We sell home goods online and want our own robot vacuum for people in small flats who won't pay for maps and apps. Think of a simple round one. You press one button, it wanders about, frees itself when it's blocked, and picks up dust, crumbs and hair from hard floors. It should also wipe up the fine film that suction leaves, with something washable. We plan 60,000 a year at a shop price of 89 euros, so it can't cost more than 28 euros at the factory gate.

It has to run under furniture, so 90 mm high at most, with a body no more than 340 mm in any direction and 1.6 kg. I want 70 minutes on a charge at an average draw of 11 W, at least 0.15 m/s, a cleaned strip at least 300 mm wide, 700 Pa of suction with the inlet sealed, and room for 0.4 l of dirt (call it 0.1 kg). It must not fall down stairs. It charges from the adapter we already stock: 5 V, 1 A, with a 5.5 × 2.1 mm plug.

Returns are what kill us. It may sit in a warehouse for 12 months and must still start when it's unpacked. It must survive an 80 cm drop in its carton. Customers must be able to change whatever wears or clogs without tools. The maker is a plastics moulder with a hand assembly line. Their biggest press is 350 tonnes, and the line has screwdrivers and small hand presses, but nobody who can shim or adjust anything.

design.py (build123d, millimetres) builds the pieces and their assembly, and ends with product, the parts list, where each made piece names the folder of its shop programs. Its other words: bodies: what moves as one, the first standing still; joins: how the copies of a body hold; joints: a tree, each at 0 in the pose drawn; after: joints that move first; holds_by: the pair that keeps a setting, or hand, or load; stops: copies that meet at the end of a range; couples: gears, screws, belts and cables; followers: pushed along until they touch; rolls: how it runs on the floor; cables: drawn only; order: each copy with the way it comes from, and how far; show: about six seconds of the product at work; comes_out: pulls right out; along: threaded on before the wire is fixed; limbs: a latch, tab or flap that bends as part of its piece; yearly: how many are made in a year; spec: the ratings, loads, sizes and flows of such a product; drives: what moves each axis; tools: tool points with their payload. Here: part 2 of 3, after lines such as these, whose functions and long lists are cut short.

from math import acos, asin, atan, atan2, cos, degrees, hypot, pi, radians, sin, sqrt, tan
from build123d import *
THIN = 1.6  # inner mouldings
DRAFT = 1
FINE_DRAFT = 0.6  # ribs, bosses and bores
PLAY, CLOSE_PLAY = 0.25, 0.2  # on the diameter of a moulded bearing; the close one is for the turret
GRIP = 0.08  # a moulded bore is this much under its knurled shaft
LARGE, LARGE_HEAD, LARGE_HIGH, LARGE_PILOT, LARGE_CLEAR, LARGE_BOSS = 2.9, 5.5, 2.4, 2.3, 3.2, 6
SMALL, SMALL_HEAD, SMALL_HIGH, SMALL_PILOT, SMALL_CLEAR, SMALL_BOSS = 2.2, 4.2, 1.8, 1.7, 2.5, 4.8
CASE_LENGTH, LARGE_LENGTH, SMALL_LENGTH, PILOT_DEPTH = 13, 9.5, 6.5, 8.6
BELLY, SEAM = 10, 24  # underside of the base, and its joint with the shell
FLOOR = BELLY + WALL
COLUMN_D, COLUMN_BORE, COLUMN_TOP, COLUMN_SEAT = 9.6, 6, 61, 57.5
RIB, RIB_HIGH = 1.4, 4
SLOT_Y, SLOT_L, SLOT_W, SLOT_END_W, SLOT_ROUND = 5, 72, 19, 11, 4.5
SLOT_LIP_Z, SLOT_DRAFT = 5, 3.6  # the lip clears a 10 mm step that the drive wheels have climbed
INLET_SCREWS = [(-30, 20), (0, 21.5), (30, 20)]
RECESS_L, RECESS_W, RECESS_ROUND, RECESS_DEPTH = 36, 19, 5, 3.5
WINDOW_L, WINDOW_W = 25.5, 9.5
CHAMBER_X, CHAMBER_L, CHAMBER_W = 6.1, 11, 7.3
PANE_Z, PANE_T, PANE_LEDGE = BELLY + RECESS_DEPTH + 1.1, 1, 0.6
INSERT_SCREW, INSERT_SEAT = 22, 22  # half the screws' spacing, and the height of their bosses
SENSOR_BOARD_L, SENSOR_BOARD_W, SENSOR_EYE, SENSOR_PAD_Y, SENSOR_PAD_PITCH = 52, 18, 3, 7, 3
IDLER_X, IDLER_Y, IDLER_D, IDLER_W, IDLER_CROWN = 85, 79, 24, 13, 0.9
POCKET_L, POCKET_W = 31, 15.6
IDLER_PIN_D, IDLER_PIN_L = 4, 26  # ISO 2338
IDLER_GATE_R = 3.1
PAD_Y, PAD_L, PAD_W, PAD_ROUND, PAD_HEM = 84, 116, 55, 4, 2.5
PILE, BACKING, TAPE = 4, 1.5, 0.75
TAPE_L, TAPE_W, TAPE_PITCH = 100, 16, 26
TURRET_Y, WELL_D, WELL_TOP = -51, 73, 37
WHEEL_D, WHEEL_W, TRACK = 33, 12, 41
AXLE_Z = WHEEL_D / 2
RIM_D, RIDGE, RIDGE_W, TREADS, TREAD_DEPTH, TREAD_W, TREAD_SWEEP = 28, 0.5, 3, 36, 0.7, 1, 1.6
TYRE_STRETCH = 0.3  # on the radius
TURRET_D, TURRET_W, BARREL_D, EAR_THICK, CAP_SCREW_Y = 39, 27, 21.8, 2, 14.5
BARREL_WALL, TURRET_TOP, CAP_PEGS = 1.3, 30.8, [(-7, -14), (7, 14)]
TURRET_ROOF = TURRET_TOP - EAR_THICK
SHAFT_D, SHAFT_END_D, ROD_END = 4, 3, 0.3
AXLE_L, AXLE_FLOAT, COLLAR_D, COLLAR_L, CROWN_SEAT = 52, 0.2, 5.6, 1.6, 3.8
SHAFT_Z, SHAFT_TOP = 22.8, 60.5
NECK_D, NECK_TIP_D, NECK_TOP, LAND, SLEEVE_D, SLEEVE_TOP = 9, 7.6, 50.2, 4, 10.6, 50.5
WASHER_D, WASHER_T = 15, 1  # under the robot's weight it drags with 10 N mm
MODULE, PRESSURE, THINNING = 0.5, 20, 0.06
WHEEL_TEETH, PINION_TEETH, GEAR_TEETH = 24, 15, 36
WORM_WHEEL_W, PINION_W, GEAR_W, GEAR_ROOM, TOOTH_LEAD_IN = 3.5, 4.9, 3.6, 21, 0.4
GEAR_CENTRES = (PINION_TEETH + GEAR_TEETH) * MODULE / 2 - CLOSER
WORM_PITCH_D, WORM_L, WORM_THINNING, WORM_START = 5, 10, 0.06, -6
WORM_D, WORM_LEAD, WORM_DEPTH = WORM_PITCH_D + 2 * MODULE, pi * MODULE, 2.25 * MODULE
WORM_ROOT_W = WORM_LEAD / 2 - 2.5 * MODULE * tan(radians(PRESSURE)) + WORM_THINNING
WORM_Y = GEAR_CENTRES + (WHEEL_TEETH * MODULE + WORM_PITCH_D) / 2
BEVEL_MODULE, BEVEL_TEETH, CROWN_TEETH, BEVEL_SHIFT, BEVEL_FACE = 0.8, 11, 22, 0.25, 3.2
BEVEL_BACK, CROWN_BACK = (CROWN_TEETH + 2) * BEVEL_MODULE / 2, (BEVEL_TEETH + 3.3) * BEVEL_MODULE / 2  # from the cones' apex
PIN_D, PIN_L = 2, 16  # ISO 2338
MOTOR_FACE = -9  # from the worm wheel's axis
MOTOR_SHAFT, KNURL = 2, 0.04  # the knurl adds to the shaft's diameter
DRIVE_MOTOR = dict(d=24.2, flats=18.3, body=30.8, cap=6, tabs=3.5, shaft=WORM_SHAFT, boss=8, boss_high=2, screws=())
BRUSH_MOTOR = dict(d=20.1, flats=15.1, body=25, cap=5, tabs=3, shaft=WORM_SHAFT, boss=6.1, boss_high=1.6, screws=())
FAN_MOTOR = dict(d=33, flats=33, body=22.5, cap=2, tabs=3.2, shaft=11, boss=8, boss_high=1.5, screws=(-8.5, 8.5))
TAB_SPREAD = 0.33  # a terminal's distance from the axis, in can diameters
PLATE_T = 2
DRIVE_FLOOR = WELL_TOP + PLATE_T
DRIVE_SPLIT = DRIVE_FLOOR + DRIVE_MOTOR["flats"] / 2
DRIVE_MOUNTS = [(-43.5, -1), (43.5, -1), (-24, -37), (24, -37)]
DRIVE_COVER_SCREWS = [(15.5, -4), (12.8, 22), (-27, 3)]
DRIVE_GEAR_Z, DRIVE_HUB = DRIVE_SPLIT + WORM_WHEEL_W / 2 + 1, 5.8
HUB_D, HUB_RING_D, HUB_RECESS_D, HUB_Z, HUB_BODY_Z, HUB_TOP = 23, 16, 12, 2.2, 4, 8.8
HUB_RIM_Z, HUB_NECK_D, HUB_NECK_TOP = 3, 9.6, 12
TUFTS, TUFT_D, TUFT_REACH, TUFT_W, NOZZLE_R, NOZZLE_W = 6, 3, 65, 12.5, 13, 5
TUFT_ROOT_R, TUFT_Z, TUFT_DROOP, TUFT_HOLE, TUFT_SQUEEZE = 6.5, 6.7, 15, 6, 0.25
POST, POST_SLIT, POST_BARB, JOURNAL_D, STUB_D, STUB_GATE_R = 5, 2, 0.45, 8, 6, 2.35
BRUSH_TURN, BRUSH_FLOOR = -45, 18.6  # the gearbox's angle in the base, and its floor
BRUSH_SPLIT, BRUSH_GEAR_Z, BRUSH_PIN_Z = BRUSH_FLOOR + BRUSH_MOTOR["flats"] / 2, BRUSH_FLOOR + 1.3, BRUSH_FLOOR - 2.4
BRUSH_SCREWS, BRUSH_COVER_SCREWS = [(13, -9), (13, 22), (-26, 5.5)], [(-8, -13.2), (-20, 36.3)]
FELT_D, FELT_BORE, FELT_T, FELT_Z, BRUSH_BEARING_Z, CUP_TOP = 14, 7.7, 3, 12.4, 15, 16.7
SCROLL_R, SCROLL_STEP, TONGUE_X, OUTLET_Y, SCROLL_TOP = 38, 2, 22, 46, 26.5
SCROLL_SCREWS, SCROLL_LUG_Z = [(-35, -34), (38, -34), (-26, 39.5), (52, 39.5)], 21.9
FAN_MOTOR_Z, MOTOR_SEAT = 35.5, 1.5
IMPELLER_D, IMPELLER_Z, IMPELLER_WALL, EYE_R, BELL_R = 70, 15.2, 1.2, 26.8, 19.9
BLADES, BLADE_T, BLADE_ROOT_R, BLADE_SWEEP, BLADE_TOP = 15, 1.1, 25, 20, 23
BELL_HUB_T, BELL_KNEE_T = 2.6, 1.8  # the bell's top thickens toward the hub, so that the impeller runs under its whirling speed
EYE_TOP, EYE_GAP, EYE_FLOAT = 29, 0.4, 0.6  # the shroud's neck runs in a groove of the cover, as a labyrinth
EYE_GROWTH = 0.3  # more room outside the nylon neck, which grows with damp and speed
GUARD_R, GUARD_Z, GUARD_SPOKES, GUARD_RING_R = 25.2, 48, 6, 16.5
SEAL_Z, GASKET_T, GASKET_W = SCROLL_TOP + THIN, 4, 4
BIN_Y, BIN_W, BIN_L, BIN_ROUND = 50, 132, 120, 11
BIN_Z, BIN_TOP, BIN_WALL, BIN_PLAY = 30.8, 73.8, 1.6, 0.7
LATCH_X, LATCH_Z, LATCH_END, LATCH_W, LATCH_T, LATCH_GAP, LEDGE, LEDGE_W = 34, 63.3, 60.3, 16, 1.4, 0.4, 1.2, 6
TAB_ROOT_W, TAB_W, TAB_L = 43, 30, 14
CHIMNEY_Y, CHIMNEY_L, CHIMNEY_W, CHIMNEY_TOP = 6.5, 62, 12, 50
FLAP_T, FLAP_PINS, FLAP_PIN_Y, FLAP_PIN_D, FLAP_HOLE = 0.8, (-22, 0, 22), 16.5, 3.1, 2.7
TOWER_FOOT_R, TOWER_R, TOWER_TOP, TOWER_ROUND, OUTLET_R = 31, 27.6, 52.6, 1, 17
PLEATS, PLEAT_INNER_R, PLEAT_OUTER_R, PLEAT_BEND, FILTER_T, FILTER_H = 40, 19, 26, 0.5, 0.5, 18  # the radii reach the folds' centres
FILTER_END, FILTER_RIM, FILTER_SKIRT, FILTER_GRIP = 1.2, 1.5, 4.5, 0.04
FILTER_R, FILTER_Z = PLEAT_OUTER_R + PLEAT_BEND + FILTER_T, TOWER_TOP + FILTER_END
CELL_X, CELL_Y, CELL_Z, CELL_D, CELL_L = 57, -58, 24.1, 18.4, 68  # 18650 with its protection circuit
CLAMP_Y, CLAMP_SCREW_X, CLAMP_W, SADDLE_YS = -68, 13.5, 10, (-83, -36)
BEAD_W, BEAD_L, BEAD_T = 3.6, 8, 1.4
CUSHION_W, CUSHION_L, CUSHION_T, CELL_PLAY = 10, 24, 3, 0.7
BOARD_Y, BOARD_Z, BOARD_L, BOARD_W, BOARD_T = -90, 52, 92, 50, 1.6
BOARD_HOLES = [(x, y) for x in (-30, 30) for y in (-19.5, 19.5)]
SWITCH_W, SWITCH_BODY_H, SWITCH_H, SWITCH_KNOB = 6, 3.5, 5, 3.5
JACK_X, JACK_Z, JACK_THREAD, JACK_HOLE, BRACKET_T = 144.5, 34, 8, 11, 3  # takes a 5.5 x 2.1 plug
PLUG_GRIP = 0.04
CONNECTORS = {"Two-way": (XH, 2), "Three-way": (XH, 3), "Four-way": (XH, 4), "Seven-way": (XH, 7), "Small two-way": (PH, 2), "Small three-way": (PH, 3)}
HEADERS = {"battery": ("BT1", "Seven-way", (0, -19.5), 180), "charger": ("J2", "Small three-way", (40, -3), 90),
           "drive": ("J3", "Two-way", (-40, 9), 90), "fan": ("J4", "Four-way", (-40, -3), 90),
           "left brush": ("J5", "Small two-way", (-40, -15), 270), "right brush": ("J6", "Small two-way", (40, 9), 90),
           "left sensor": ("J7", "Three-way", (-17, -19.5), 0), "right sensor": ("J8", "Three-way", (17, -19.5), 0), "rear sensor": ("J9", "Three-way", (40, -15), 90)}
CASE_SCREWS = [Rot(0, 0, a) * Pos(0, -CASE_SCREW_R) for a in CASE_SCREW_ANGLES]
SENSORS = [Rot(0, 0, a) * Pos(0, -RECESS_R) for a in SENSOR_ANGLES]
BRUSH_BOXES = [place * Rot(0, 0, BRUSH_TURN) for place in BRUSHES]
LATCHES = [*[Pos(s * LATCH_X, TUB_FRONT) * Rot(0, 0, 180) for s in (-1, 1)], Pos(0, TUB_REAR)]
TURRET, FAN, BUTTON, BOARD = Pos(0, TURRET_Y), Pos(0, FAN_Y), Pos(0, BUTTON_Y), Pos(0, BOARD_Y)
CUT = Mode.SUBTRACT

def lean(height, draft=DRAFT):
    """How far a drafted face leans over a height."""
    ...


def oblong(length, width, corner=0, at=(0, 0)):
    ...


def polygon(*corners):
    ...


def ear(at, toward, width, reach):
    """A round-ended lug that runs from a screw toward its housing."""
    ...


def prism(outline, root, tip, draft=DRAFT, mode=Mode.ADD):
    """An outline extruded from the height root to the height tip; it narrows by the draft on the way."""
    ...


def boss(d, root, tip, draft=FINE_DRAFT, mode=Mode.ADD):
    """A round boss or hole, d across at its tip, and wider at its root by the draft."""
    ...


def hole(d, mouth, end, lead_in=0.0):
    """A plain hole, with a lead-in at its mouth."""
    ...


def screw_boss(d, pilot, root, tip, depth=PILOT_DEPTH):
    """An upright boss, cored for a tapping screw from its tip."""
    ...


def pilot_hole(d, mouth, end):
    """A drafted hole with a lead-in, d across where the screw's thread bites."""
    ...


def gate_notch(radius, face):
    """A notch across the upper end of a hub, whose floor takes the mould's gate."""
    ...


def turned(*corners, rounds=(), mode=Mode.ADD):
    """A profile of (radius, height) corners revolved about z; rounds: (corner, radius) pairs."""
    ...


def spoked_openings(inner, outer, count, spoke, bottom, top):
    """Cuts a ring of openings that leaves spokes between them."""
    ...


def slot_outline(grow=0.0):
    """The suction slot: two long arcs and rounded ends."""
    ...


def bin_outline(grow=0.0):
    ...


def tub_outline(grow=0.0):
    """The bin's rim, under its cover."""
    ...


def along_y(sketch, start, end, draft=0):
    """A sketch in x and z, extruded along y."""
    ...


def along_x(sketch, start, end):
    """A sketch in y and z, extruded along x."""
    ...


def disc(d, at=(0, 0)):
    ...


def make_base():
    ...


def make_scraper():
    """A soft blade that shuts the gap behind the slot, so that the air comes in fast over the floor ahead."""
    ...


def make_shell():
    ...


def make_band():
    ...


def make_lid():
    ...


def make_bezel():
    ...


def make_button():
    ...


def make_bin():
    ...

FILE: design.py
def stirrup():
    """A latch that hangs from the bin's cover, outside a wall whose face lies at y = 0."""
    y = LATCH_GAP
    with BuildPart() as latch:
        prism(oblong(LATCH_W, LATCH_T, 0, (0, y + LATCH_T / 2)), BIN_TOP, LATCH_END, FINE_DRAFT)
        add(along_y(oblong(LEDGE_W + 1, BIN_TOP - LATCH_Z, 0, (0, (BIN_TOP + LATCH_Z) / 2)), y - 1, y + 2), mode=CUT)
        add(along_x(polygon((y, LATCH_END), (y + 0.8, LATCH_END), (y, LATCH_END + 2)), -LATCH_W, LATCH_W), mode=CUT)
    return latch.part


def make_bin_cover():
    rear, top = BIN_Y + BIN_L / 2, BIN_TOP + 1.5
    with BuildPart() as cover:
        with BuildSketch(Plane.XY.offset(BIN_TOP)):
            add(bin_outline())
            Polygon((TAB_ROOT_W / 2, rear), (TAB_W / 2, rear + 6), (TAB_W / 2, rear + TAB_L), (-TAB_W / 2, rear + TAB_L), (-TAB_W / 2, rear + 6), (-TAB_ROOT_W / 2, rear), align=None)
        extrude(amount=top - BIN_TOP)
        chamfer(cover.edges().group_by(Axis.Z)[-1], 0.5)
        # Lip that centres it in the bin, with a long lead-in
        prism(tub_outline(-BIN_WALL - 0.15), BIN_TOP, BIN_TOP - 3)
        prism(tub_outline(-BIN_WALL - 0.15 - lean(3)), BIN_TOP - 3, BIN_TOP - 5, 23)
        prism(tub_outline(-BIN_WALL - 1.65), BIN_TOP - 5, BIN_TOP, DRAFT, CUT)
        # Stirrups, with a lead-in at their ends
        with Locations(*LATCHES):
            add(stirrup())
    return cover.part


def make_flap():
    front, rear = CHIMNEY_Y - CHIMNEY_W / 2 - THIN, FLAP_PIN_Y + FLAP_PIN_D / 2 + 3.2
    with BuildPart() as flap:
        with BuildSketch():
            add(oblong(CHIMNEY_L + 2 * THIN, rear - front, 4, (0, (front + rear) / 2)))
            with Locations(*[(x, FLAP_PIN_Y) for x in FLAP_PINS]):
                Circle(FLAP_HOLE / 2, mode=CUT)
        extrude(amount=FLAP_T)
    return flap.part


def pleat_slant():
    """The angle in degrees by which a pleat's side leans from the radius through its inner fold."""
    half, across = pi / PLEATS, 2 * PLEAT_BEND + FILTER_T
    x, y = PLEAT_OUTER_R * cos(half) - PLEAT_INNER_R, PLEAT_OUTER_R * sin(half)
    return degrees(atan2(y, x) - asin(across / hypot(x, y)))


def pleated_outline(inner_bend, outer_bend):
    """One face of the filter, seen from above."""
    side, pitch, edges = pleat_slant(), 360 / PLEATS, []
    on = lambda radius, angle: Vector(radius, 0).rotate(Axis.Z, angle)
    for k in range(PLEATS):
        here, between, following = k * pitch, (k + 0.5) * pitch, (k + 1) * pitch
        inner = [on(PLEAT_INNER_R, here) + on(inner_bend, here + angle) for angle in (-90 - side, 180, 90 + side)]
        outer = [on(PLEAT_OUTER_R, between) + on(outer_bend, angle) for angle in (here + side - 90, between, following - side + 90)]
        edges += [Edge.make_three_point_arc(*inner), Edge.make_line(inner[2], outer[0]), Edge.make_three_point_arc(*outer),
                  Edge.make_line(outer[2], inner[0].rotate(Axis.Z, pitch))]
    return Face(Wire(edges))


def make_filter():
    """A strip of polyester nonwoven, pleated and closed to a ring; the air passes it from outside, and the dust drops off."""
    with BuildPart() as cloth:
        with BuildSketch():
            add(pleated_outline(PLEAT_BEND, PLEAT_BEND + FILTER_T))
            add(pleated_outline(PLEAT_BEND + FILTER_T, PLEAT_BEND), mode=CUT)
        extrude(amount=FILTER_H)
    return cloth.part


def make_filter_frame():
    """The cartridge's foot: the pleats are potted inside its rim, and its skirt plugs on the tower's taper."""
    r, bottom, rim = TOWER_R + BIN_WALL - FILTER_GRIP, TOWER_TOP - FILTER_SKIRT, FILTER_R + 0.15
    with BuildPart() as frame:
        turned((OUTLET_R, TOWER_TOP), (r, TOWER_TOP), (r + lean(FILTER_SKIRT - 1), bottom + 1), (r + 0.6, bottom), (r + 1.4, bottom), (r + 1.3, FILTER_Z),
               (rim + FILTER_END, FILTER_Z), (rim + FILTER_END - 0.1, FILTER_Z + FILTER_RIM), (rim + 0.4, FILTER_Z + FILTER_RIM), (rim, FILTER_Z), (OUTLET_R, FILTER_Z))
    return frame.part


def make_filter_cap():
    """The cartridge's head, by which it is pulled out clear of the dirt; the bin's cover, just over it, keeps it on the tower."""
    rim = FILTER_R + 0.15
    with BuildPart() as cap:
        turned((0, 0), (rim, 0), (rim + 0.4, -FILTER_RIM), (rim + FILTER_END, -FILTER_RIM), (rim + FILTER_END - 0.1, FILTER_END), (0, FILTER_END))
    return cap.part


def make_fan_gasket():
    with BuildPart() as gasket:
        with BuildSketch():
            Circle(TOWER_FOOT_R + GASKET_W)
            Circle(TOWER_FOOT_R, mode=CUT)
        extrude(amount=GASKET_T)
    return gasket.part


def make_inlet_gasket():
    mouth = -lean(SCROLL_TOP - SLOT_LIP_Z, SLOT_DRAFT)
    with BuildPart() as gasket:
        with BuildSketch():
            add(slot_outline(mouth + GASKET_W))
            add(slot_outline(mouth), mode=CUT)
        extrude(amount=GASKET_T)
    return gasket.part


def make_inlet_frame():
    mouth = -lean(SCROLL_TOP - SLOT_LIP_Z, SLOT_DRAFT)
    with BuildPart() as frame:
        with BuildSketch(Plane.XY.offset(SCROLL_TOP)):
            add(slot_outline(mouth + GASKET_W))
            add(oblong(SLOT_L - 4, 17.5, 3, (0, SLOT_Y + 11)))
            add(slot_outline(mouth), mode=CUT)
            with Locations(*INLET_SCREWS):
                Circle(SMALL_CLEAR / 2, mode=CUT)
        extrude(amount=THIN)
    return frame.part


# Fan

def scroll_outline(grow, height, past=0.0):
    """A spiral of four arcs that opens anticlockwise from the tongue to the outlet."""
    c, r, x = SCROLL_STEP / 2, SCROLL_R + grow, TONGUE_X - grow
    tongue = (x, c + sqrt(r ** 2 - (x + c) ** 2))
    quarters = [(-c, c + r), (-c - r - SCROLL_STEP, -c), (c, -c - r - 2 * SCROLL_STEP), (c + r + 3 * SCROLL_STEP, c)]
    with BuildSketch(Plane.XY.offset(height)) as outline:
        with BuildLine():
            for k, (start, end) in enumerate(zip([tongue, *quarters], quarters)):
                RadiusArc(start, end, -(r + k * SCROLL_STEP))
            Polyline(quarters[-1], (quarters[-1][0], OUTLET_Y + past), (x, OUTLET_Y + past), tongue)
        make_face()
    return outline.sketch


def scroll_lugs(bottom):
    for at in SCROLL_SCREWS:
        toward = (0, at[1]) if at[0] > SCROLL_R + 3 * SCROLL_STEP else (0, 0)
        prism(ear(at, toward, LARGE_BOSS + 1.5, 3), bottom, bottom + THIN, 0)
    with Locations(*SCROLL_SCREWS):
        hole(LARGE_CLEAR, bottom, bottom + THIN)


def make_scroll():
    floor, cup, top = FLOOR + THIN, FAN_MOTOR["d"] / 2 + 0.15, FAN_MOTOR_Z + MOTOR_SEAT
    slope = lean(FAN_MOTOR_Z - FLOOR, FINE_DRAFT)
    with BuildPart() as scroll:
        loft([scroll_outline(THIN - 0.15, FLOOR, -0.15), scroll_outline(THIN, SCROLL_LUG_Z), scroll_outline(THIN - 0.08, SCROLL_TOP, -0.08)], ruled=True)
        scroll_lugs(SCROLL_LUG_Z)
        loft([scroll_outline(-0.2, floor, 1), scroll_outline(0, SCROLL_TOP, 1)], ruled=True, mode=CUT)
        # Cup that carries the motor
        turned((0, FLOOR), (cup + THIN + slope, FLOOR), (cup + THIN, top), (0, top), rounds=[((cup + THIN, top), 2)])
        boss(2 * cup, FLOOR, FAN_MOTOR_Z, mode=CUT)
        hole(FAN_MOTOR["boss"] + 0.1, FAN_MOTOR_Z, top, 0.3)
        with Locations(*[(x, 0) for x in FAN_MOTOR["screws"]]):
            hole(2.8, FAN_MOTOR_Z, top)
    return scroll.part


def make_scroll_cover():
    skirt, lip, roof = SCROLL_LUG_Z + THIN, BLADE_TOP + IMPELLER_WALL + EYE_FLOAT, EYE_TOP + EYE_FLOAT
    inner, outer, top = EYE_R - EYE_GAP, EYE_R + IMPELLER_WALL + EYE_GAP + EYE_GROWTH, GUARD_R - lean(GUARD_Z - SCROLL_TOP)
    with BuildPart() as cover:
        loft([scroll_outline(2 * THIN, skirt), scroll_outline(2 * THIN - 0.08, SEAL_Z, -0.08)], ruled=True)
        scroll_lugs(skirt)
        loft([scroll_outline(THIN + 0.25, skirt, 1), scroll_outline(THIN + 0.1, SCROLL_TOP, 1)], ruled=True, mode=CUT)
        # Guarded inlet, grooved for the shroud's neck
        turned((0, lip), (outer + 1.2, lip), (outer + 1.5, SCROLL_TOP), (outer + 1.2, SEAL_Z), (outer + 1.1, roof + THIN), (GUARD_R + THIN - 0.1, roof + THIN),
               (top + THIN, GUARD_Z + THIN), (0, GUARD_Z + THIN))
        turned((0, lip), (outer + 0.05, lip), (outer - 0.05, roof), (inner + 0.05, roof), (inner, SCROLL_TOP), (GUARD_R, SCROLL_TOP), (top, GUARD_Z), (0, GUARD_Z), mode=CUT)
        spoked_openings(4, GUARD_RING_R, GUARD_SPOKES, THIN, GUARD_Z, GUARD_Z + THIN)
        spoked_openings(GUARD_RING_R + THIN, top - 0.5, GUARD_SPOKES, THIN, GUARD_Z, GUARD_Z + THIN)
    return cover.part


def make_impeller():
    r, t, z = IMPELLER_D / 2, IMPELLER_WALL, IMPELLER_Z
    shoulder, hub_bottom, hub_top = FAN_MOTOR_Z + 2, FAN_MOTOR_Z + 2.5, FAN_MOTOR_Z + FAN_MOTOR["shaft"]
    knee, root = shoulder + 2.4, shoulder + 3.8
    on = lambda radius, angle: (radius * cos(radians(angle)), radius * sin(radians(angle)))
    with BuildSketch() as blade:
        with BuildLine():
            arc = ThreePointArc(on(BLADE_ROOT_R, 0), on((BLADE_ROOT_R + r - 1) / 2, -0.6 * BLADE_SWEEP), on(r - 1, -BLADE_SWEEP))
        SlotArc(arc, BLADE_T + 0.1)
    with BuildPart() as impeller:
        # Back plate, bell over the motor, and hub
        turned((BELL_R, z), (r, z), (r, z + t), (BELL_R + t, z + t), (BELL_R + t - 0.4, shoulder + 0.8), (14, knee + BELL_KNEE_T), (2.7, root + BELL_HUB_T), (2.6, hub_top),
               (0, hub_top), (0, hub_bottom), (2.5, hub_bottom), (2.6, root), (13.7, knee), (BELL_R - 0.4, shoulder),
               rounds=[((BELL_R + t, z + t), 2)])
        hole(MOTOR_SHAFT + KNURL - GRIP, hub_bottom, hub_top, 0.3)
        with PolarLocations(0, BLADES):
            prism(blade.sketch, z + t, BLADE_TOP, FINE_DRAFT)
    return impeller.part


def make_shroud():
    r, t = IMPELLER_D / 2, IMPELLER_WALL
    with BuildPart() as shroud:
        # A short rim centres it on the blades' tips
        turned((EYE_R, BLADE_TOP), (r - 0.4, BLADE_TOP), (r - 0.3, BLADE_TOP - 0.6), (r + 0.6, BLADE_TOP - 0.6), (r + 0.6, BLADE_TOP + t), (EYE_R + t, BLADE_TOP + t),
               (EYE_R + t - 0.06, EYE_TOP), (EYE_R + 0.06, EYE_TOP))
    return shroud.part


# Gears

def flank(module, teeth, shift=0.0, steps=5):
    """One involute flank of a tooth on the +y axis, from root to tip."""
    pitch, alpha = module * teeth / 2, radians(PRESSURE)
    base, root, tip = pitch * cos(alpha), pitch - (1.25 - shift) * module, pitch + (1 + shift) * module
    involute = lambda r: tan(acos(min(base / r, 1))) - acos(min(base / r, 1))
    half = (pi * module / 2 + 2 * shift * module * tan(alpha) - THINNING) / (2 * pitch) + involute(pitch)
    start = max(base, root + 0.1)
    radii = [root, *(start + (tip - start) * k / (steps - 1) for k in range(steps))]
    return [(r * sin(half - involute(r)), r * cos(half - involute(r))) for r in radii]


def gear_outline(teeth, turn=0.0):
    """A spur gear with a tooth on the +y axis, turned by a part of its pitch."""
    right = [Vector(p) for p in flank(MODULE, teeth)]
    left = [Vector(-p.X, p.Y) for p in right]
    edges = []
    for k in range(teeth):
        a, b, following = ([p.rotate(Axis.Z, 360 * (k + turn + n) / teeth) for p in side] for side, n in ((right, 0), (left, 0), (right, 1)))
        edges += [Edge.make_line(a[0], a[1]), Edge.make_spline(a[1:]), Edge.make_line(a[-1], b[-1]),
                  Edge.make_spline(b[:0:-1]), Edge.make_line(b[1], b[0]), Edge.make_line(b[0], following[0])]
    return Face(Wire(edges))


def bevel_teeth(teeth, mate, shift, turn=0.0):
    """Adds the straight bevel teeth of a gear on the +z axis whose pitch cone has its apex at the origin."""
    cone, distance = atan(teeth / mate), BEVEL_MODULE * hypot(teeth, mate) / 2
    virtual = teeth / cos(cone)
    right = [(x, y - BEVEL_MODULE * virtual / 2) for x, y in flank(BEVEL_MODULE, virtual, shift)]
    right[0] = (right[0][0], right[0][1] - 0.3)
    on_cone = lambda x, up, scale: Vector(x, distance * sin(cone) + up * cos(cone), distance * cos(cone) - up * sin(cone)) * scale
    sections = []
    for scale in (1 - BEVEL_FACE / distance, 1.15):
        a, b = ([on_cone(s * x, up, scale) for x, up in right] for s in (1, -1))
        sections.append(Wire([Edge.make_line(a[0], a[1]), Edge.make_spline(a[1:]), Edge.make_line(a[-1], b[-1]),
                              Edge.make_spline(b[:0:-1]), Edge.make_line(b[1], b[0]), Edge.make_line(b[0], a[0])]))
    with PolarLocations(0, teeth, 360 * turn / teeth):
        add(Solid.make_loft(sections, ruled=True))
    toe, heel = (on_cone(0, -(1.25 - shift) * BEVEL_MODULE, scale) for scale in (1 - BEVEL_FACE / distance - 0.02, 1.2))
    turned((0, toe.Z), (toe.Y, toe.Z), (heel.Y, heel.Z), (0, heel.Z))
    return toe.Z


def make_bevel_pinion():
    """The teeth push its hub against the turret's roof, which sets its mounting distance."""
    rim, back, end = (BEVEL_TEETH + 2) * BEVEL_MODULE / 2, BEVEL_BACK, TURRET_ROOF - AXLE_Z
    with BuildPart() as pinion:
        toe = bevel_teeth(BEVEL_TEETH, CROWN_TEETH, BEVEL_SHIFT, 0.25)
        prism(disc(2 * rim), 0, back, 0, Mode.INTERSECT)
        turned((0, back), (rim, back), (rim, back + 1.2), (3.5, back + 1.2), (3.5, end), (0, end))
        hole(SHAFT_END_D - GRIP, end, toe - 1, 0.3)
    return pinion.part


def make_crown_gear():
    """The teeth push its hub against the turret's side, which sets its mounting distance."""
    rim, back, end = (CROWN_TEETH + 0.7) * BEVEL_MODULE / 2, CROWN_BACK, TURRET_W / 2 - EAR_THICK - 0.08
    with BuildPart() as crown:
        bevel_teeth(CROWN_TEETH, BEVEL_TEETH, -BEVEL_SHIFT)
        prism(disc(2 * rim), 0, back, 0, Mode.INTERSECT)
        turned((0, back), (rim, back), (rim, back + 1.2), (3.9, back + 1.2), (3.8, end), (0, end))
        hole(COLLAR_D + 0.6, 0, CROWN_SEAT)
        hole(SHAFT_D - GRIP, CROWN_SEAT, end, 0.3)
    return crown.part


def make_worm():
    root, outer = WORM_D / 2 - WORM_DEPTH, WORM_D / 2 + 0.1
    mouth = WORM_ROOT_W / 2 + (outer - root) * tan(radians(PRESSURE))
    with BuildSketch(Plane.XZ) as section:
        Polygon((root, -WORM_ROOT_W / 2), (outer, -mouth), (outer, mouth), (root, WORM_ROOT_W / 2), align=None)
    groove = sweep(section.sketch, Helix(WORM_LEAD, WORM_LEAD, WORM_PITCH_D / 2), is_frenet=True)
    with BuildPart() as worm:
        boss(WORM_D, 0, WORM_L, 0)
        for k in range(-1, int(WORM_L / WORM_LEAD) + 2):
            add(Pos(0, 0, k * WORM_LEAD) * groove, mode=CUT)
        hole(MOTOR_SHAFT, 0, WORM_L, 0.3)
    return worm.part


def chamfer_teeth(teeth, end, way):
    """Chamfers the end at which a spur gear slides into mesh; the gear lies on the side way of the height end."""
    tip = (teeth + 2) * MODULE / 2
    turned((tip - TOOTH_LEAD_IN, end), (tip + 0.1, end), (tip + 0.1, end + way * (TOOTH_LEAD_IN + 0.1)), mode=CUT)


def make_worm_wheel():
    """Straight teeth, which draw from the mould; their backlash takes up the worm's lead angle."""
    with BuildPart() as wheel:
        prism(gear_outline(WHEEL_TEETH), -WORM_WHEEL_W / 2, WORM_WHEEL_W / 2, 0)
        prism(gear_outline(PINION_TEETH, 0.5), WORM_WHEEL_W / 2, WORM_WHEEL_W / 2 + PINION_W, 0)
        chamfer_teeth(PINION_TEETH, WORM_WHEEL_W / 2 + PINION_W, -1)
        hole(PIN_D + 0.2, -WORM_WHEEL_W / 2, WORM_WHEEL_W / 2 + PINION_W, 0.3)
    return wheel.part


def make_drive_gear():
    """When the robot is lifted, the turret hangs on the shaft, and this gear rests on the case's sleeve."""
    with BuildPart() as gear:
        prism(gear_outline(GEAR_TEETH, 0.5), 0, GEAR_W, 0)
        chamfer_teeth(GEAR_TEETH, 0, 1)
        boss(6.4, GEAR_W, DRIVE_HUB)
        hole(SHAFT_END_D - GRIP, 0, DRIVE_HUB, 0.3)
    return gear.part

def make_brush_gear():
    bottom, top, shoulder = BRUSH_GEAR_Z, BRUSH_FLOOR + BRUSH_MOTOR["flats"] - 0.3, HUB_NECK_TOP + 0.2
    tip, catch = HUB_Z + 0.3, HUB_BODY_Z + 0.2
    with BuildPart() as gear:
        prism(gear_outline(GEAR_TEETH), bottom, bottom + GEAR_W, 0)
        boss(JOURNAL_D - 0.1, bottom, shoulder)
        chamfer(gear.edges().group_by(Axis.Z)[0], 0.3)
        boss(STUB_D - 0.1, bottom + GEAR_W, top)
        boss(3.2, top, shoulder + 3, mode=CUT)
        gate_notch(STUB_GATE_R, top)
        # Square post, split into two barbed prongs
        prism(oblong(POST, POST, 0.4), shoulder, tip, 0)
        for s in (-1, 1):
            barb = polygon((s * (POST / 2 - 0.2), tip), (s * POST / 2, tip), (s * (POST / 2 + POST_BARB), catch - 0.6), (s * POST / 2, catch), (s * (POST / 2 - 0.2), catch))
            add(along_x(barb, -POST / 2 + 0.6, POST / 2 - 0.6))
        add(along_x(oblong(POST_SLIT, 2 * (shoulder - 0.3 - tip), 0.9, (0, tip)), -POST, POST), mode=CUT)
    return gear.part


# Gearboxes

def gear_rooms(motor, grow):
    """Outlines of the rooms for the output gear, the worm and its wheel, and the motor."""
    half = -MOTOR_FACE - THIN
    return [disc(GEAR_ROOM + 2 * grow), oblong(2 * (half + grow), WORM_Y + 5 + 2 * grow, 1 + grow, (0, (WORM_Y + 5) / 2)),
            oblong(motor["body"] + 0.3 + 2 * grow, motor["d"] + 0.4 + 2 * grow, 0.6 + grow, (MOTOR_FACE - motor["body"] / 2, WORM_Y))]


def motor_seats(motor, split):
    """The seats for a motor's two bearing bosses, and the notches for its terminals."""
    rear = MOTOR_FACE - motor["body"]
    return [along_x(disc(motor["boss"] + 0.1, (WORM_Y, split)), rear - 3, MOTOR_FACE + 3),
            *[along_x(oblong(3, 4.4, 1, (WORM_Y + s * TAB_SPREAD * motor["d"], split)), rear - 3, rear + 1) for s in (-1, 1)]]


def lug(at, width, reach):
    """A lug from a screw to the nearest wall of its gearbox."""
    return ear(at, (at[0], WORM_Y) if at[0] < MOTOR_FACE else (0, max(at[1], 0)), width, reach)


def gearbox_half(motor, split, way, screws, small_screws=()):
    """A tray that reaches from the split, up or down, to one flat of the motor, with lugs for its screws."""
    inside = split + way * motor["flats"] / 2
    for outline in gear_rooms(motor, THIN):
        prism(outline, split, inside + way * THIN, FINE_DRAFT)
    for at in screws:
        prism(lug(at, LARGE_BOSS + 1, 3), split, split + way * THIN, 0)
    for at in small_screws:
        prism(lug(at, SMALL_BOSS + 0.2, 3), split, split + way * (THIN if way > 0 else SMALL_LENGTH + 0.5), FINE_DRAFT)
        with Locations(at):
            hole(SMALL_CLEAR, split, split + THIN) if way > 0 else pilot_hole(SMALL_PILOT, split, split - SMALL_LENGTH + 0.7)
    for outline in gear_rooms(motor, 0):
        prism(outline, split, inside, FINE_DRAFT, CUT)
    add(motor_seats(motor, split), mode=CUT)
    with Locations(*screws):
        hole(LARGE_CLEAR, split, split + way * THIN)


def make_drive_case():
    post_top, wheel_bottom, foot = BOARD_Z, DRIVE_SPLIT - WORM_WHEEL_W / 2 - 0.2, TURRET_TOP + WASHER_T
    posts = [(x, y + BOARD_Y - TURRET_Y) for x, y in BOARD_HOLES]
    with BuildPart() as case:
        # Plate that closes the well and carries the board
        with BuildSketch(Plane.XY.offset(WELL_TOP)):
            Circle(WELL_D / 2 + 1.5)
            add(oblong(2 * posts[-1][0] + 8, -posts[0][1] + 4, 4, (0, posts[0][1] / 2 - 2)))
            add([ear(at, (0, 0), LARGE_BOSS + 2, 8) for at in DRIVE_MOUNTS[:2]])
            add(gear_rooms(DRIVE_MOTOR, THIN + 0.6))
            with Locations(*DRIVE_MOUNTS):
                Circle(LARGE_CLEAR / 2, mode=CUT)
        extrude(amount=PLATE_T)
        spigot = WELL_D / 2 - lean(WELL_TOP - BELLY) - 0.15
        turned((spigot, WELL_TOP), (spigot, WELL_TOP - 1.5), (spigot - 0.5, WELL_TOP - 2), (spigot - 1.4, WELL_TOP - 2), (spigot - 1.5, WELL_TOP))
        boss(WASHER_D - 0.2, WELL_TOP, foot)
        # Ribs that lead the turret's load to the mounting screws
        for start, mount in zip((DRIVE_COVER_SCREWS[2], DRIVE_COVER_SCREWS[0], (0, 0), (0, 0)), DRIVE_MOUNTS):
            prism(ear(start, mount, RIB + 0.2, (Vector(mount) - Vector(start)).length - LARGE_HEAD), DRIVE_FLOOR, DRIVE_FLOOR + 7, FINE_DRAFT)
        prism(ear(DRIVE_COVER_SCREWS[2], (0, 0), RIB + 0.2, -DRIVE_COVER_SCREWS[2][0]), DRIVE_FLOOR, DRIVE_FLOOR + 7, FINE_DRAFT)
        # Gear and motor rooms
        for outline in gear_rooms(DRIVE_MOTOR, THIN + 0.15):
            prism(outline, DRIVE_FLOOR, DRIVE_SPLIT, FINE_DRAFT)
        for at in DRIVE_COVER_SCREWS:
            prism(lug(at, 3.6, 5.5), DRIVE_FLOOR, DRIVE_SPLIT, FINE_DRAFT)
        with Locations(*DRIVE_COVER_SCREWS):
            screw_boss(LARGE_BOSS + 1, LARGE_PILOT, DRIVE_FLOOR, DRIVE_SPLIT, 9.4)
        for outline in gear_rooms(DRIVE_MOTOR, 0):
            prism(outline, DRIVE_SPLIT, DRIVE_FLOOR, FINE_DRAFT, CUT)
        add(motor_seats(DRIVE_MOTOR, DRIVE_SPLIT), mode=CUT)
        with Locations((0, GEAR_CENTRES)):
            boss(4.8, DRIVE_FLOOR, wheel_bottom)
            hole(PIN_D - GRIP / 2, wheel_bottom, DRIVE_FLOOR + DRIVE_MOTOR["flats"] - PIN_L, 0.3)
        # Sleeve for the turret's neck: a land at each end, and room for grease between them
        r, low, high, taper = SLEEVE_D / 2, (NECK_D + CLOSE_PLAY) / 2, (NECK_TIP_D + CLOSE_PLAY) / 2, lean(LAND, FINE_DRAFT)
        turned((0, DRIVE_FLOOR), (r + 1.3, DRIVE_FLOOR), (r + lean(LAND), wheel_bottom - 0.3), (r, SLEEVE_TOP), (0, SLEEVE_TOP))
        turned((0, foot), (low + 0.4, foot), (low, foot + 0.4), (low - taper, foot + LAND), (high + taper, SLEEVE_TOP - LAND), (high, SLEEVE_TOP), (0, SLEEVE_TOP), mode=CUT)
        with Locations(*posts):
            screw_boss(SMALL_BOSS + 0.4, SMALL_PILOT, DRIVE_FLOOR, post_top, 12)
    return case.part


def make_drive_cover():
    roof, gear_top = DRIVE_FLOOR + DRIVE_MOTOR["flats"], DRIVE_SPLIT + WORM_WHEEL_W / 2 + PINION_W + 0.2
    with BuildPart() as cover:
        gearbox_half(DRIVE_MOTOR, DRIVE_SPLIT, 1, DRIVE_COVER_SCREWS)
        boss(6.4, roof + THIN, SHAFT_TOP)
        hole(SHAFT_END_D + CLOSE_PLAY, roof, SHAFT_TOP, 0.3)
        with Locations((0, GEAR_CENTRES)):
            boss(4.8, roof, gear_top)
            hole(PIN_D + 0.1, gear_top, roof + 0.2, 0.3)
    return cover.part


def make_brush_case():
    pinion_bottom, seat = BRUSH_SPLIT - WORM_WHEEL_W / 2 - PINION_W - 0.2, BRUSH_SPLIT - THIN
    with BuildPart() as case:
        gearbox_half(BRUSH_MOTOR, BRUSH_SPLIT, -1, BRUSH_SCREWS, BRUSH_COVER_SCREWS)
        # The spigot centres the box in the base's cup, and a socket over one boss clocks it
        turned((0, BRUSH_FLOOR - THIN), (FELT_D / 2, BRUSH_FLOOR - THIN), (FELT_D / 2 - 0.05, BRUSH_BEARING_Z + 0.4), (FELT_D / 2 - 0.4, BRUSH_BEARING_Z), (0, BRUSH_BEARING_Z))
        with Locations(BRUSH_SCREWS[-1]):
            boss(LARGE_BOSS + 2.8, BRUSH_SPLIT, seat - 2)
            hole(LARGE_BOSS + PLAY, seat - 2, seat, 0.4)
            hole(LARGE_CLEAR, seat, BRUSH_SPLIT)
        boss(JOURNAL_D + 3.2, BRUSH_FLOOR, BRUSH_FLOOR + 1.2)
        boss(JOURNAL_D + PLAY, BRUSH_FLOOR + 1.2, BRUSH_BEARING_Z, mode=CUT)
        with Locations((0, GEAR_CENTRES)):
            boss(4.8, BRUSH_FLOOR, pinion_bottom)
            boss(4.8, BRUSH_FLOOR - THIN, BRUSH_BEARING_Z)
            hole(PIN_D - GRIP / 2, pinion_bottom, BRUSH_PIN_Z, 0.3)
    return case.part


def make_brush_cover():
    roof, wheel_top = BRUSH_FLOOR + BRUSH_MOTOR["flats"], BRUSH_SPLIT + WORM_WHEEL_W / 2 + 0.2
    with BuildPart() as cover:
        gearbox_half(BRUSH_MOTOR, BRUSH_SPLIT, 1, BRUSH_SCREWS, BRUSH_COVER_SCREWS)
        boss(STUB_D + 3, roof, roof - 3)
        hole(STUB_D + PLAY, roof - 3, roof, 0.3)
        with Locations((0, GEAR_CENTRES)):
            boss(4.8, roof, wheel_top)
            hole(PIN_D + 0.1, wheel_top, roof - 0.8, 0.3)
    return cover.part


def make_felt_ring():
    with BuildPart() as ring:
        with BuildSketch():
            Circle(FELT_D / 2)
            Circle(FELT_BORE / 2, mode=CUT)
        extrude(amount=FELT_T)
    return ring.part


# Turret, wheels, idlers and brushes

def turret_flange(bottom):
    with BuildSketch() as outline:
        Circle(TURRET_D / 2)
        Rectangle(TURRET_W, TURRET_D + 1, mode=Mode.INTERSECT)
    prism(outline.sketch, bottom, bottom + EAR_THICK, 0)


def make_turret():
    room_w, room_l = TURRET_W - 2 * EAR_THICK, BARREL_D - 2 * BARREL_WALL
    with BuildPart() as turret:
        turret_flange(AXLE_Z)
        prism(oblong(TURRET_W, BARREL_D, 2.5), AXLE_Z + EAR_THICK, TURRET_TOP)
        fillet(turret.edges().group_by(Axis.Z)[-1], 1.5)
        with Locations((0, -CAP_SCREW_Y), (0, CAP_SCREW_Y)):
            boss(SMALL_BOSS, AXLE_Z + EAR_THICK, AXLE_Z + 7)
            hole(SMALL_PILOT, AXLE_Z, AXLE_Z + 5.6, 0.3)
        prism(oblong(RIB, 2 * CAP_SCREW_Y - 3), AXLE_Z + EAR_THICK, AXLE_Z + 6, FINE_DRAFT)
        prism(oblong(room_w, room_l, 1), AXLE_Z, TURRET_ROOF, DRAFT, CUT)
        add(along_x(disc(SHAFT_D + CLOSE_PLAY, (0, AXLE_Z)), -TURRET_W, TURRET_W), mode=CUT)
        # Neck with two journals
        low, high, step, taper = NECK_D / 2, NECK_TIP_D / 2, TURRET_TOP + WASHER_T + LAND, lean(LAND, FINE_DRAFT)
        turned((0, TURRET_TOP), (low + lean(WASHER_T, FINE_DRAFT), TURRET_TOP), (low - taper, step), (high + 0.2, step + 1.5), (high + taper, SLEEVE_TOP - LAND),
               (high, NECK_TOP - 0.4), (high - 0.4, NECK_TOP), (0, NECK_TOP))
        # The shaft bears only next to its pinion, and in the drive cover; the bore opens upward, so that the neck never leans on it
        r = (SHAFT_D + CLOSE_PLAY) / 2
        turned((0, TURRET_ROOF), (r, TURRET_ROOF), (r, TURRET_ROOF + LAND), (r + 0.25, NECK_TOP - 0.3), (r + 0.55, NECK_TOP), (0, NECK_TOP), mode=CUT)
        # Two sockets locate the cap
        with Locations(*CAP_PEGS):
            hole(2.1, AXLE_Z, AXLE_Z + EAR_THICK)
    return turret.part


def make_turret_cap():
    with BuildPart() as cap:
        add(along_x(disc(BARREL_D, (0, AXLE_Z)), -TURRET_W, TURRET_W))
        prism(oblong(TURRET_W, TURRET_D), AXLE_Z - EAR_THICK, 0, DRAFT, Mode.INTERSECT)
        turret_flange(AXLE_Z - EAR_THICK)
        with BuildPart(mode=CUT):
            add(along_x(disc(BARREL_D - 2 * BARREL_WALL, (0, AXLE_Z)), -TURRET_W, TURRET_W))
            prism(oblong(TURRET_W - 2 * EAR_THICK, TURRET_D), AXLE_Z, 0, DRAFT, Mode.INTERSECT)
        add(along_x(disc(SHAFT_D + CLOSE_PLAY, (0, AXLE_Z)), -TURRET_W, TURRET_W), mode=CUT)
        with Locations((0, -CAP_SCREW_Y), (0, CAP_SCREW_Y)):
            hole(SMALL_CLEAR, AXLE_Z, AXLE_Z - EAR_THICK)
        with Locations(*CAP_PEGS):
            turned((0, AXLE_Z), (1, AXLE_Z), (1, AXLE_Z + 1.4), (0.7, AXLE_Z + 1.8), (0, AXLE_Z + 1.8))
    return cap.part


def make_thrust_washer():
    with BuildPart() as washer:
        boss(WASHER_D, 0, WASHER_T, 0)
        hole(NECK_D + 0.3, 0, WASHER_T)
    return washer.part


def rod_profile(steps, end=ROD_END):
    """The (radius, height) corners of a rod of (diameter, length) steps, chamfered at both ends."""
    corners, z = [], 0
    for d, length in steps:
        corners += [(d / 2, z), (d / 2, z + length)]
        z += length
    first, last = corners[0][0], corners[-1][0]
    return [(0, 0), (first - end, 0), (first, end), *corners[1:-1], (last, z - end), (last - end, z), (0, z)]


def rod(steps, end=ROD_END):
    with BuildPart() as pin:
        turned(*rod_profile(steps, end))
    return pin.part


WHEEL_SEAT = TURRET_W / 2 + AXLE_FLOAT
AXLE_STEPS = [(SHAFT_END_D, AXLE_L / 2 - WHEEL_SEAT), (SHAFT_D, WHEEL_SEAT + CROWN_SEAT - COLLAR_L), (COLLAR_D, COLLAR_L),
              (SHAFT_D, WHEEL_SEAT - CROWN_SEAT), (SHAFT_END_D, AXLE_L / 2 - WHEEL_SEAT)]
SHAFT_STEPS = [(SHAFT_END_D, TURRET_ROOF - SHAFT_Z), (SHAFT_D, DRIVE_GEAR_Z - TURRET_ROOF), (SHAFT_END_D, SHAFT_TOP - DRIVE_GEAR_Z)]


def make_axle():
    return rod(AXLE_STEPS)


def make_drive_shaft():
    return rod(SHAFT_STEPS)


def wheel_rim():
    """The rim's outer profile, with the ridge that keeps the tyre on, from the inner side outward."""
    r, half, key = RIM_D / 2, WHEEL_W / 2, RIDGE_W / 2
    return [(r - lean(half), -half), (r, -key), (r + RIDGE, -key), (r + RIDGE, key), (r, key), (r - lean(half), half)]


def make_wheel():
    half, inner, nose = WHEEL_W / 2, RIM_D / 2 - THIN, WHEEL_SEAT - TRACK / 2
    with BuildPart() as wheel:
        turned(*wheel_rim(), (inner - 0.1, half), (inner - 0.2, 1), (3.4, 1), (3.3, half), (0, half), (0, nose), (3.3, nose), (3.4, -1), (inner - 0.2, -1), (inner - 0.1, -half))
        hole(SHAFT_END_D - GRIP, nose, half, 0.3)
    return wheel.part


def make_tyre():
    r, half = WHEEL_D / 2, WHEEL_W / 2
    spine = [(0, -half - 1), (0.3, -2.5), (TREAD_SWEEP, 0), (0.3, 2.5), (0, half + 1)]
    chevron = polygon(*[(x - TREAD_SWEEP / 2 + TREAD_W / 2, z) for x, z in spine], *[(x - TREAD_SWEEP / 2 - TREAD_W / 2, z) for x, z in spine[::-1]])
    with BuildPart() as tyre:
        turned(*[(x - TYRE_STRETCH, z) for x, z in wheel_rim()], (r, half), (r, -half), rounds=[((r, half), 1.2), ((r, -half), 1.2)])
        with PolarLocations(0, TREADS, 180 / TREADS):
            add(along_y(chevron, r - TREAD_DEPTH, r + 1), mode=CUT)
    return tyre.part


def make_idler():
    r, half, hub = IDLER_D / 2, IDLER_W / 2, POCKET_W / 2 - 0.5
    with BuildPart() as idler:
        with BuildSketch(Plane.XZ) as profile:
            with BuildLine():
                ThreePointArc((r - IDLER_CROWN, -half), (r, 0), (r - IDLER_CROWN, half))
                side = [(r - IDLER_CROWN, half), (r - 2.6, half), (r - 2.7, 1), (3.8, 1), (3.7, hub), (0, hub)]
                Polyline(*side, *[(x, -z) for x, z in side[::-1]])
            make_face()
            fillet([v for v in profile.vertices() if v.X > r - 2], 0.8)
        revolve()
        for s in (-1, 1):
            boss(IDLER_PIN_D + PLAY, s * hub, 0, mode=CUT)
            hole(IDLER_PIN_D + PLAY, s * hub, s * (hub - 0.5), 0.4)
        gate_notch(IDLER_GATE_R, hub)
    return idler.part


TUFT_TURNS = [Rot(0, 0, 30 + 360 * k / TUFTS) for k in range(TUFTS)]
TUFT_ROOT = Pos(TUFT_ROOT_R, 0, TUFT_Z) * Rot(0, TUFT_DROOP, 0)
TUFT_PLACES = [turn * TUFT_ROOT for turn in TUFT_TURNS]


def make_brush_hub(drilled=True):
    r, ring, recess, catch = HUB_D / 2, HUB_RING_D / 2, HUB_RECESS_D / 2, HUB_BODY_Z + 0.3
    with BuildPart() as hub:
        turned((0, catch), (recess - 1.5, catch), (recess, HUB_Z), (ring - 0.3, HUB_Z), (ring, HUB_RIM_Z), (r - 0.7, HUB_RIM_Z), (r - 0.1, HUB_RIM_Z + 0.5), (r, HUB_TOP),
               (HUB_NECK_D / 2, HUB_TOP), (HUB_NECK_D / 2 - 0.1, HUB_NECK_TOP), (0, HUB_NECK_TOP))
        # A nozzle for each tuft, faced square to it
        with Locations(*TUFT_TURNS):
            prism(oblong(4, NOZZLE_W, 0, (NOZZLE_R - 2, 0)), HUB_TOP, HUB_RIM_Z)
        with Locations(*TUFT_PLACES):
            add(along_x(oblong(2 * NOZZLE_W, 2 * HUB_TOP), TUFT_HOLE, TUFT_HOLE + 3), mode=CUT)
        # Square socket with a lead-in, and cores between the tufts
        prism(oblong(POST + 0.35, POST + 0.35, 0.4), HUB_NECK_TOP, catch, FINE_DRAFT, CUT)
        prism(oblong(POST + 1.3, POST + 1.3, 0.9), HUB_NECK_TOP, HUB_NECK_TOP - 0.8, 35, CUT)
        with PolarLocations(ring + 0.3, TUFTS):
            boss(3, HUB_TOP, HUB_TOP - 3.4, DRAFT, CUT)
        if drilled:
            with Locations(*[place * Rot(0, 90, 0) for place in TUFT_PLACES]):
                turned((0, -0.9), (TUFT_D / 2, 0), (TUFT_D / 2, r), (0, r), mode=CUT)
    return hub.part


def make_tuft():
    """A bundle of nylon filaments as it stands in the robot: it leaves the hub along its hole, fans out along x, and lies bent on the floor for its last 20 mm."""
    root, neck, depth, strand, strands = TUFT_HOLE + 0.5, 1.25, 0.9, 0.7, 13
    side = lambda along, up: (TUFT_ROOT * Pos(along, 0, up)).position
    start, edge = side(root, 0).X, []
    for k in range(strands):
        y, length = TUFT_W * (k / (strands - 1) - 0.5), TUFT_REACH - 0.4 * (3 * k % 4)
        edge += [(length, y - strand / 2), (length, y + strand / 2)]
        if k < strands - 1:
            fork = 0.35 + 0.1 * (k % 3)
            edge.append((start + fork * (TUFT_REACH - start), (neck + fork * (TUFT_W / 2 - neck)) * (2 * (k + 0.5) / (strands - 1) - 1)))
    with BuildSketch() as bent:
        with BuildLine():
            for up, z in ((-depth, 0), (depth, strand)):
                inside, mouth = side(1, up), side(root, up)
                landing = (mouth.X + (mouth.Z - z) / tan(radians(TUFT_DROOP / 2)), z)
                Line((inside.X, inside.Z), (mouth.X, mouth.Z))
                TangentArc(landing, (mouth.X, mouth.Z), tangent=(-1, 0))
                Line(landing, (TUFT_REACH + 1, z))
            Line(*[(side(1, up).X, side(1, up).Z) for up in (-depth, depth)])
            Line((TUFT_REACH + 1, 0), (TUFT_REACH + 1, strand))
        make_face()
    with BuildPart() as tuft:
        add(along_y(bent.sketch, -TUFT_W, TUFT_W))
        prism(polygon((TUFT_ROOT_R, -neck + 0.2), (start, -neck), *edge, (start, neck), (TUFT_ROOT_R, neck - 0.2)), -1, HUB_TOP, 0, Mode.INTERSECT)
        add(TUFT_ROOT * along_x(disc(TUFT_D + TUFT_SQUEEZE), 0, root))
    return tuft.part


# Inserts, pad, clamps and boards

def make_sensor_holder():
    """Two chambers that fill a recess's window from inside, on a flange with two screw holes."""
    bottom, top = BELLY + RECESS_DEPTH + 0.3, INSERT_SEAT + THIN
    with BuildPart() as holder:
        prism(oblong(WINDOW_L - 0.1, WINDOW_W - 0.1, 0.9), INSERT_SEAT, bottom, FINE_DRAFT)
        prism(oblong(2 * INSERT_SCREW + 6, WINDOW_W + 1, 3), INSERT_SEAT, top, 0)
        with Locations((-INSERT_SCREW, 0), (INSERT_SCREW, 0)):
            hole(SMALL_CLEAR, INSERT_SEAT, top)
        with Locations((-CHAMBER_X, 0), (CHAMBER_X, 0)):
            prism(oblong(CHAMBER_L, CHAMBER_W, 0.6), top, PANE_Z, FINE_DRAFT, CUT)
            prism(oblong(CHAMBER_L - 2 * PANE_LEDGE, CHAMBER_W - 2 * PANE_LEDGE, 0.4), PANE_Z, bottom, 0, CUT)
    return holder.part


def make_sensor_pane():
    """A dark pane that passes infrared; two of them shut the rear sensor, which trails the damp pad."""
    with BuildPart() as pane:
        prism(oblong(CHAMBER_L - 0.35, CHAMBER_W - 0.35, 0.6), 0, PANE_T, 0)
    return pane.part


def make_pad_backing():
    with BuildPart() as backing:
        prism(oblong(PAD_L, PAD_W, PAD_ROUND), 0, BACKING, 0)
    return backing.part


def make_pad_pile():
    with BuildPart() as pile:
        prism(oblong(PAD_L - 2 * PAD_HEM, PAD_W - 2 * PAD_HEM, PAD_ROUND - 1), 0, PILE, 0)
    return pile.part


def make_tape():
    with BuildPart() as tape:
        prism(oblong(TAPE_L, TAPE_W), 0, TAPE, 0)
    return tape.part


def cell_room():
    """The clamp's arch, into which the cushion presses the cell, with a groove for the thermistor."""
    half, roof = BEAD_W / 2 + 0.2, CELL_D / 2 + BEAD_T + 0.2
    groove = polygon((-half - 0.15, 0), (half + 0.15, 0), (half, roof), (-half, roof))
    return along_y(disc(CELL_D + 0.3, (0, -0.15)) + groove, -CLAMP_W, CLAMP_W)


def make_cell_clamp():
    r = CELL_D / 2
    with BuildPart() as clamp:
        add(along_y(disc(CELL_D + 2 * THIN), -CLAMP_W, CLAMP_W))
        prism(oblong(BEAD_W + 2 * THIN + 0.8, 2 * CLAMP_W), 0, r + BEAD_T + THIN + 0.2)
        prism(oblong(2 * CELL_D, CLAMP_W), THIN, CELL_D, DRAFT, Mode.INTERSECT)
        prism(oblong(2 * CLAMP_SCREW_X + 7, CLAMP_W, 3), 0, THIN, 0)
        add(cell_room(), mode=CUT)
        with Locations((-CLAMP_SCREW_X, 0), (CLAMP_SCREW_X, 0)):
            hole(SMALL_CLEAR, 0, THIN)
    return clamp.part


def make_cell_cushion():
    with BuildPart() as cushion:
        prism(oblong(CUSHION_W, CUSHION_L), 0, CUSHION_T, 0)
    return cushion.part


def circuit_board(length, width, holes):
    with BuildPart() as board:
        with BuildSketch():
            Rectangle(length, width)
            with Locations(*holes):
                Circle(SMALL_CLEAR / 2, mode=CUT)
        extrude(amount=BOARD_T)
    return board.part


def make_main_board():
    return circuit_board(BOARD_L, BOARD_W, BOARD_HOLES)


def make_sensor_board():
    return circuit_board(SENSOR_BOARD_L, SENSOR_BOARD_W, [(-INSERT_SCREW, 0), (INSERT_SCREW, 0)])


# Bought parts

def make_screw(d, head, high, length, point=True):
    """A cross-recessed pan-head screw."""
    tip = [(0.1 * d, -length), (d / 2, 0.8 * d - length)] if point else [(d / 2 - 0.3, -length), (d / 2, 0.3 - length)]
    with BuildPart() as screw:
        turned((0, -length), *tip, (d / 2, 0), (head / 2, 0), (head / 2, 0.55 * high), (head / 3, high), (0, high))
        for length, width in ((0.55 * head, 0.13 * head), (0.13 * head, 0.55 * head)):
            prism(oblong(length, width), high, 0.4 * high, 0, CUT)
    return screw.part


def make_motor(motor):
    with BuildPart() as can:
        for shrink, top, bottom in ((0, 0, motor["cap"] - motor["body"]), (1, motor["cap"] - motor["body"], -motor["body"])):
            with BuildSketch(Plane.XY.offset(bottom)):
                Circle((motor["d"] - shrink) / 2)
                if motor["flats"] < motor["d"]:
                    Rectangle(motor["d"] + 1, motor["flats"] - shrink, mode=Mode.INTERSECT)
            extrude(amount=top - bottom)
        fillet(can.faces().sort_by(Axis.Z)[-1].edges(), 0.9)
        boss(motor["boss"], 0, motor["boss_high"], 0)
        boss(motor["boss"], -motor["body"], -motor["body"] - motor["tabs"] / 2, 0)
        for s in (-1, 1):
            prism(oblong(0.4, motor["d"] / 10, 0, (s * TAB_SPREAD * motor["d"], 0)), -motor["body"], -motor["body"] - motor["tabs"], 0)
        hole(MOTOR_SHAFT + 0.04, motor["boss_high"], -motor["boss_high"] - 1)
        for x in motor["screws"]:
            with Locations((x, 0)):
                hole(2.5, 0, -3)
    return can.part


def make_motor_shaft(motor):
    r, root, end = MOTOR_SHAFT / 2, -motor["boss_high"] - 0.9, motor["shaft"]
    with BuildPart() as shaft:
        turned((0, root), (r, root), (r, end - 0.2), (r - 0.2, end), (0, end))
        boss(MOTOR_SHAFT + KNURL, motor["boss_high"] + 0.6, end - 0.5, 0)
    return shaft.part


def make_cell():
    r, half = CELL_D / 2, CELL_L / 2
    with BuildPart() as cell:
        turned((0, -half), (r - 0.4, -half), (r, 0.5 - half), (r, half - 1), (r - 0.4, half - 0.5), (3.3, half - 0.5), (3.3, half), (0, half))
    return cell.part


def make_thermistor():
    with BuildPart() as bead:
        prism(oblong(BEAD_W, BEAD_L, 1), 0, BEAD_T, 0)
    return bead.part


def make_jack():
    with BuildPart() as jack:
        turned((0, -9), (3.25, -9), (3.25, -8), (JACK_THREAD / 2, -8), (JACK_THREAD / 2, 0), (5, 0), (5, 2), (2.9, 2), (2.9, -7), (1, -7), (1, 0.5), (0, 0.5))
        for s in (-1, 1):
            prism(oblong(1.6, 0.4, 0, (0, s * 2.4)), -9, -13, 0)  # solder tags
    return jack.part


def make_jack_nut():
    with BuildPart() as nut:
        with BuildSketch():
            RegularPolygon(6.5, 6, major_radius=False)
            Circle(JACK_THREAD / 2, mode=CUT)
        extrude(amount=4)
    return nut.part


def make_switch_body():
    with BuildPart() as switch:
        prism(oblong(SWITCH_W, SWITCH_W), 0, SWITCH_BODY_H, 0)
        for s in (-1, 1):
            prism(oblong(9, 0.7, 0, (0, s * 2.25)), 0, 0.3, 0)  # terminals
        hole(SWITCH_KNOB + 0.2, SWITCH_BODY_H, SWITCH_BODY_H - 1.3)
    return switch.part


def make_switch_knob():
    with BuildPart() as knob:
        boss(SWITCH_KNOB, SWITCH_BODY_H - 0.8, SWITCH_H, 0)
    return knob.part


def make_header(series, ways):
    span, w, h, floor = (ways - 1) * series["pitch"], series["w"], series["h"], series["floor"]
    with BuildPart() as header:
        prism(oblong(span + series["ends"], w), 0, h, 0)
        prism(oblong(span + series["mouth"], series["mouth_w"]), h, floor, 0, CUT)
        prism(oblong(span + series["key"], 2, 0, (0, w / 2)), h, floor + 1, 0, CUT)  # keyway
    return header.part


def make_plug(series, ways):
    span, w, floor, top = (ways - 1) * series["pitch"], series["mouth_w"] + PLUG_GRIP, series["floor"], series["top"]
    with BuildPart() as plug:
        prism(oblong(span + series["mouth"] + PLUG_GRIP, w), floor, top, 0)
        prism(oblong(span + series["ends"] - 0.1, w), top - 1, top, 0)
        prism(oblong(span + series["key"] - 0.2, 1.4, 0, (0, series["w"] / 2 - 0.8)), floor + 1.2, top, 0)  # key
    return plug.part


# Assembly

def motor_place(box, split):
    return box * Pos(MOTOR_FACE, WORM_Y, split) * Rot(0, 90, 0) * Rot(0, 0, 90)


def worm_place(box, split):
    """Turned so that its groove faces the wheel's tooth."""
    return box * Pos(WORM_START, WORM_Y, split) * Rot(0, 90, 0) * Rot(0, 0, 270 + 360 * WORM_START / WORM_LEAD)


def header_place(name):
    _, _, at, angle = HEADERS[name]
    return BOARD * Pos(*at, BOARD_Z + BOARD_T) * Rot(0, 0, angle)


def places_of(connector):
    return [header_place(name) for name, header in HEADERS.items() if header[1] == connector]


AXLE, UPSIDE_DOWN = TURRET * Pos(0, 0, AXLE_Z), Rot(0, 180, 0)
DRIVE_MOTOR_AT = motor_place(TURRET, DRIVE_SPLIT)
BRUSH_MOTORS_AT = [motor_place(box, BRUSH_SPLIT) for box in BRUSH_BOXES]
FAN_MOTOR_AT = FAN * Pos(0, 0, FAN_MOTOR_Z)
CELLS = [Pos(s * CELL_X, CELL_Y, CELL_Z) * Rot(s * 90, 0, 0) for s in (-1, 1)]
SENSOR_BOARDS = [place * Pos(0, 0, INSERT_SEAT + THIN + BOARD_T) * UPSIDE_DOWN for place in SENSORS]
JACK = Pos(JACK_X, 0, JACK_Z) * Rot(0, 90, 0)
THERMISTORS = [Pos(s * CELL_X, CLAMP_Y, CELL_Z + CELL_D / 2) for s in (-1, 1)]
TAPES = [Pos(0, PAD_Y + s * TAPE_PITCH / 2) for s in (-1, 1)]

if __name__ == "__main__":
    large, case_screw = (make_screw(LARGE, LARGE_HEAD, LARGE_HIGH, n) for n in (LARGE_LENGTH, CASE_LENGTH))
    small, long = (make_screw(SMALL, SMALL_HEAD, SMALL_HIGH, n) for n in (SMALL_LENGTH, LARGE_LENGTH))
    motor_screw = make_screw(2.5, 5, 2.1, 4, point=False)
    wheel, tyre, idler, worm, worm_wheel, pane, thermistor = make_wheel(), make_tyre(), make_idler(), make_worm(), make_worm_wheel(), make_sensor_pane(), make_thermistor()
    brush_case, brush_cover, brush_gear, felt, hub, tuft = make_brush_case(), make_brush_cover(), make_brush_gear(), make_felt_ring(), make_brush_hub(), make_tuft()
    brush_motor, brush_shaft, gear_pin, idler_pin = make_motor(BRUSH_MOTOR), make_motor_shaft(BRUSH_MOTOR), rod([(PIN_D, PIN_L)], 0.2), rod([(IDLER_PIN_D, IDLER_PIN_L)], 0.4)
    cell, clamp, cushion, holder, sensor_board, tape = make_cell(), make_cell_clamp(), make_cell_cushion(), make_sensor_holder(), make_sensor_board(), make_tape()
    headers, plugs = ({name: make(*connector) for name, connector in CONNECTORS.items()} for make in (make_header, make_plug))
    assembly = Compound(children=[
        Location() * make_base(),  # Base-1
        Location() * make_shell(),  # Shell-1
        Location() * make_band(),  # Front band-1
        Location() * make_lid(),  # Lid-1
        BUTTON * make_bezel(),  # Bezel-1
        BUTTON * make_button(),  # Button-1
        *[at * Pos(0, 0, COLUMN_SEAT) * UPSIDE_DOWN * case_screw for at in CASE_SCREWS],  # Case screw
        Location() * make_bin(),  # Bin-1
        Location() * make_bin_cover(),  # Bin cover-1
        Pos(0, 0, CHIMNEY_TOP) * make_flap(),  # Flap-1
        FAN * Pos(0, 0, FILTER_Z) * make_filter(),  # Filter-1
        FAN * make_filter_frame(),  # Filter frame-1
        FAN * Pos(0, 0, FILTER_Z + FILTER_H) * make_filter_cap(),  # Filter cap-1
        Location() * make_scraper(),  # Scraper-1
        Location() * make_inlet_frame(),  # Inlet frame-1
        Pos(0, 0, SEAL_Z) * make_inlet_gasket(),  # Inlet gasket-1
        *[Pos(*at, SEAL_Z) * small for at in INLET_SCREWS],  # Inlet screw
        FAN * make_scroll(),  # Scroll-1
        FAN * make_scroll_cover(),  # Scroll cover-1
        FAN * Pos(0, 0, SEAL_Z) * make_fan_gasket(),  # Fan gasket-1
